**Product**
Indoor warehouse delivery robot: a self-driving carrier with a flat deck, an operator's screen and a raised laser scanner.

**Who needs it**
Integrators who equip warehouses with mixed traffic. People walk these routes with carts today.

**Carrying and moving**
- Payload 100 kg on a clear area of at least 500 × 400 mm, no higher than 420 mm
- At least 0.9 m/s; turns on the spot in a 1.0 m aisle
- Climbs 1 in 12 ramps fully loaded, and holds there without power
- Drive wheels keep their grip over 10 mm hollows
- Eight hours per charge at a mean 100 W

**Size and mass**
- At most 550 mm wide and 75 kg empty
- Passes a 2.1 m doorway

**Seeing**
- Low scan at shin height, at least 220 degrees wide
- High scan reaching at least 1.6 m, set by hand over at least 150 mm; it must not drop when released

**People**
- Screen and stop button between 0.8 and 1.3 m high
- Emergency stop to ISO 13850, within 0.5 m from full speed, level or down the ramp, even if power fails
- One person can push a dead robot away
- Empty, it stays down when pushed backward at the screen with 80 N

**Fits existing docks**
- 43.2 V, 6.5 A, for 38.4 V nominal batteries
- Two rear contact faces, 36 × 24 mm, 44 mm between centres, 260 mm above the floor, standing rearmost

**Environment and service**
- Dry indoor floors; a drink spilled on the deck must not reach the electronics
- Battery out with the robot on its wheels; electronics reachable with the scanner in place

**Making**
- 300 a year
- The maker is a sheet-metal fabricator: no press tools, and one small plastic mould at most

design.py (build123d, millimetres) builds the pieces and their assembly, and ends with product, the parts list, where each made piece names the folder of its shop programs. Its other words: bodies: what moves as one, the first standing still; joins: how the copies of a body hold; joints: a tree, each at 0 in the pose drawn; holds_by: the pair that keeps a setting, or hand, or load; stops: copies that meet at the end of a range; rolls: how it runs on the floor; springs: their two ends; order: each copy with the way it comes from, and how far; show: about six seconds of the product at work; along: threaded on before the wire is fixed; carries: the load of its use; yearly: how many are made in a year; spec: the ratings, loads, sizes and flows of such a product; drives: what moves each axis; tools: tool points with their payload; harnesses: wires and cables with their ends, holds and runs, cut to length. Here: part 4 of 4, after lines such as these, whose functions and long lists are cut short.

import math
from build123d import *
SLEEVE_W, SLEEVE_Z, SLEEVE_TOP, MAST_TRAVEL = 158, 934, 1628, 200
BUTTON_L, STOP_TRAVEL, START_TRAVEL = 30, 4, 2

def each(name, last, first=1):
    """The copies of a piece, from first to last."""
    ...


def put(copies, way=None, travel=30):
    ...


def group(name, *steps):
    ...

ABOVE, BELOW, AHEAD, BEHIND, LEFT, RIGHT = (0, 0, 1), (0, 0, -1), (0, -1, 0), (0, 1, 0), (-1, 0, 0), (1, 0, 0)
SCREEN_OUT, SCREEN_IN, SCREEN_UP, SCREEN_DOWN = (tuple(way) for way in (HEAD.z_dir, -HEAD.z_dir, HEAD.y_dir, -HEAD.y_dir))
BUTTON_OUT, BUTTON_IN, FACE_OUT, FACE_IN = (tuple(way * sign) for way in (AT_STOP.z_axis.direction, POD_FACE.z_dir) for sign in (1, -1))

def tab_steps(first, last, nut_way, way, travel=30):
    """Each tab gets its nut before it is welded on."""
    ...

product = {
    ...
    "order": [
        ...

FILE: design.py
        group("screen", put("Screen bezel-1"), put(each("Bezel insert", 4), SCREEN_IN, 45), put("Touchscreen-1", SCREEN_OUT), put(each("Aerial", 2), SCREEN_IN, 45),
              put(["Stop switch-1", "Stop button-1"], BUTTON_OUT, 40), put(["Start switch-1", "Start button-1"], BUTTON_OUT, 40), put(each("Panel nut", 5, 4), BUTTON_IN, 32),
              put("@screen bracket", SCREEN_IN, 45), put(each("Display screw", 4), SCREEN_IN), put(each("Hex spacer", 4), SCREEN_IN, 45),
              put("Tablet board-1", SCREEN_IN), put(each("Tablet screw", 4), SCREEN_IN)),
        put("@screen", SCREEN_OUT, 60), put(each("Head screw", 4), SCREEN_IN),
        # covers
        group("slot roof", put("Slot roof-1"), put(each("Roof nut", 2), ABOVE)), group("front rim", put("Front rim-1"), put(each("Rim nut", 2), BELOW)),
        group("front cover", put("Front shell-1"), put("@slot roof", BELOW), put("@front rim", ABOVE), put("Chassis window-1", BEHIND), put("Front seal-1", ABOVE)),
        put("@front cover", AHEAD, 260), put(each("Rim screw", 2), ABOVE), put(each("Roof screw", 2), BELOW, 110),
        group("rear cover", put("Rear shell-1"), put(each("Service nut", 6), AHEAD), *tab_steps(5, 8, ABOVE, BELOW, 70), put("Rear rim-1", ABOVE),
              put("Rear seal-1", ABOVE), put("Side light-1", RIGHT), put("Side light-2", LEFT)),
        put("@rear cover", BEHIND, 470), put(each("Tab screw", 8, 5), BELOW),
        put("Service panel-1", BEHIND), put(each("Service screw", 6), BEHIND),
        # the deck is the lid of the electronics
        group("deck", put("Deck-1"), put(each("Deck rib", 2), BELOW), put("Deck stop-1", ABOVE), put("Deck facing-1", ABOVE)),
        {"put": ["@deck"], "path": [[0, 0, 60], [0, 130, 0]]}, put(each("Deck screw", 8), ABOVE),
    ],
    "show": [
        {"move": {"mast": MAST_TRAVEL / 2}, "seconds": 1},
        {"move": {"start": START_TRAVEL}, "seconds": 0.2},
        {"move": {"start": 0, "front left swivel": 180, "front right swivel": -180}, "seconds": 0.8},
        {"move": {"roll": 800}, "seconds": 2},
        {"move": {"front left swivel": 0, "front right swivel": 0, "rear left swivel": 180, "rear right swivel": -180, "mast": -MAST_TRAVEL / 2}, "seconds": 1},
        {"move": {"roll": 0}, "seconds": 1.5},
        {"move": {"stop": STOP_TRAVEL}, "seconds": 0.2},
    ],
    "spec": {"size": [None, 470, 1720], "grams": 60000, "volts": 38.4, "watts": 100, "run_hours": 8},
}
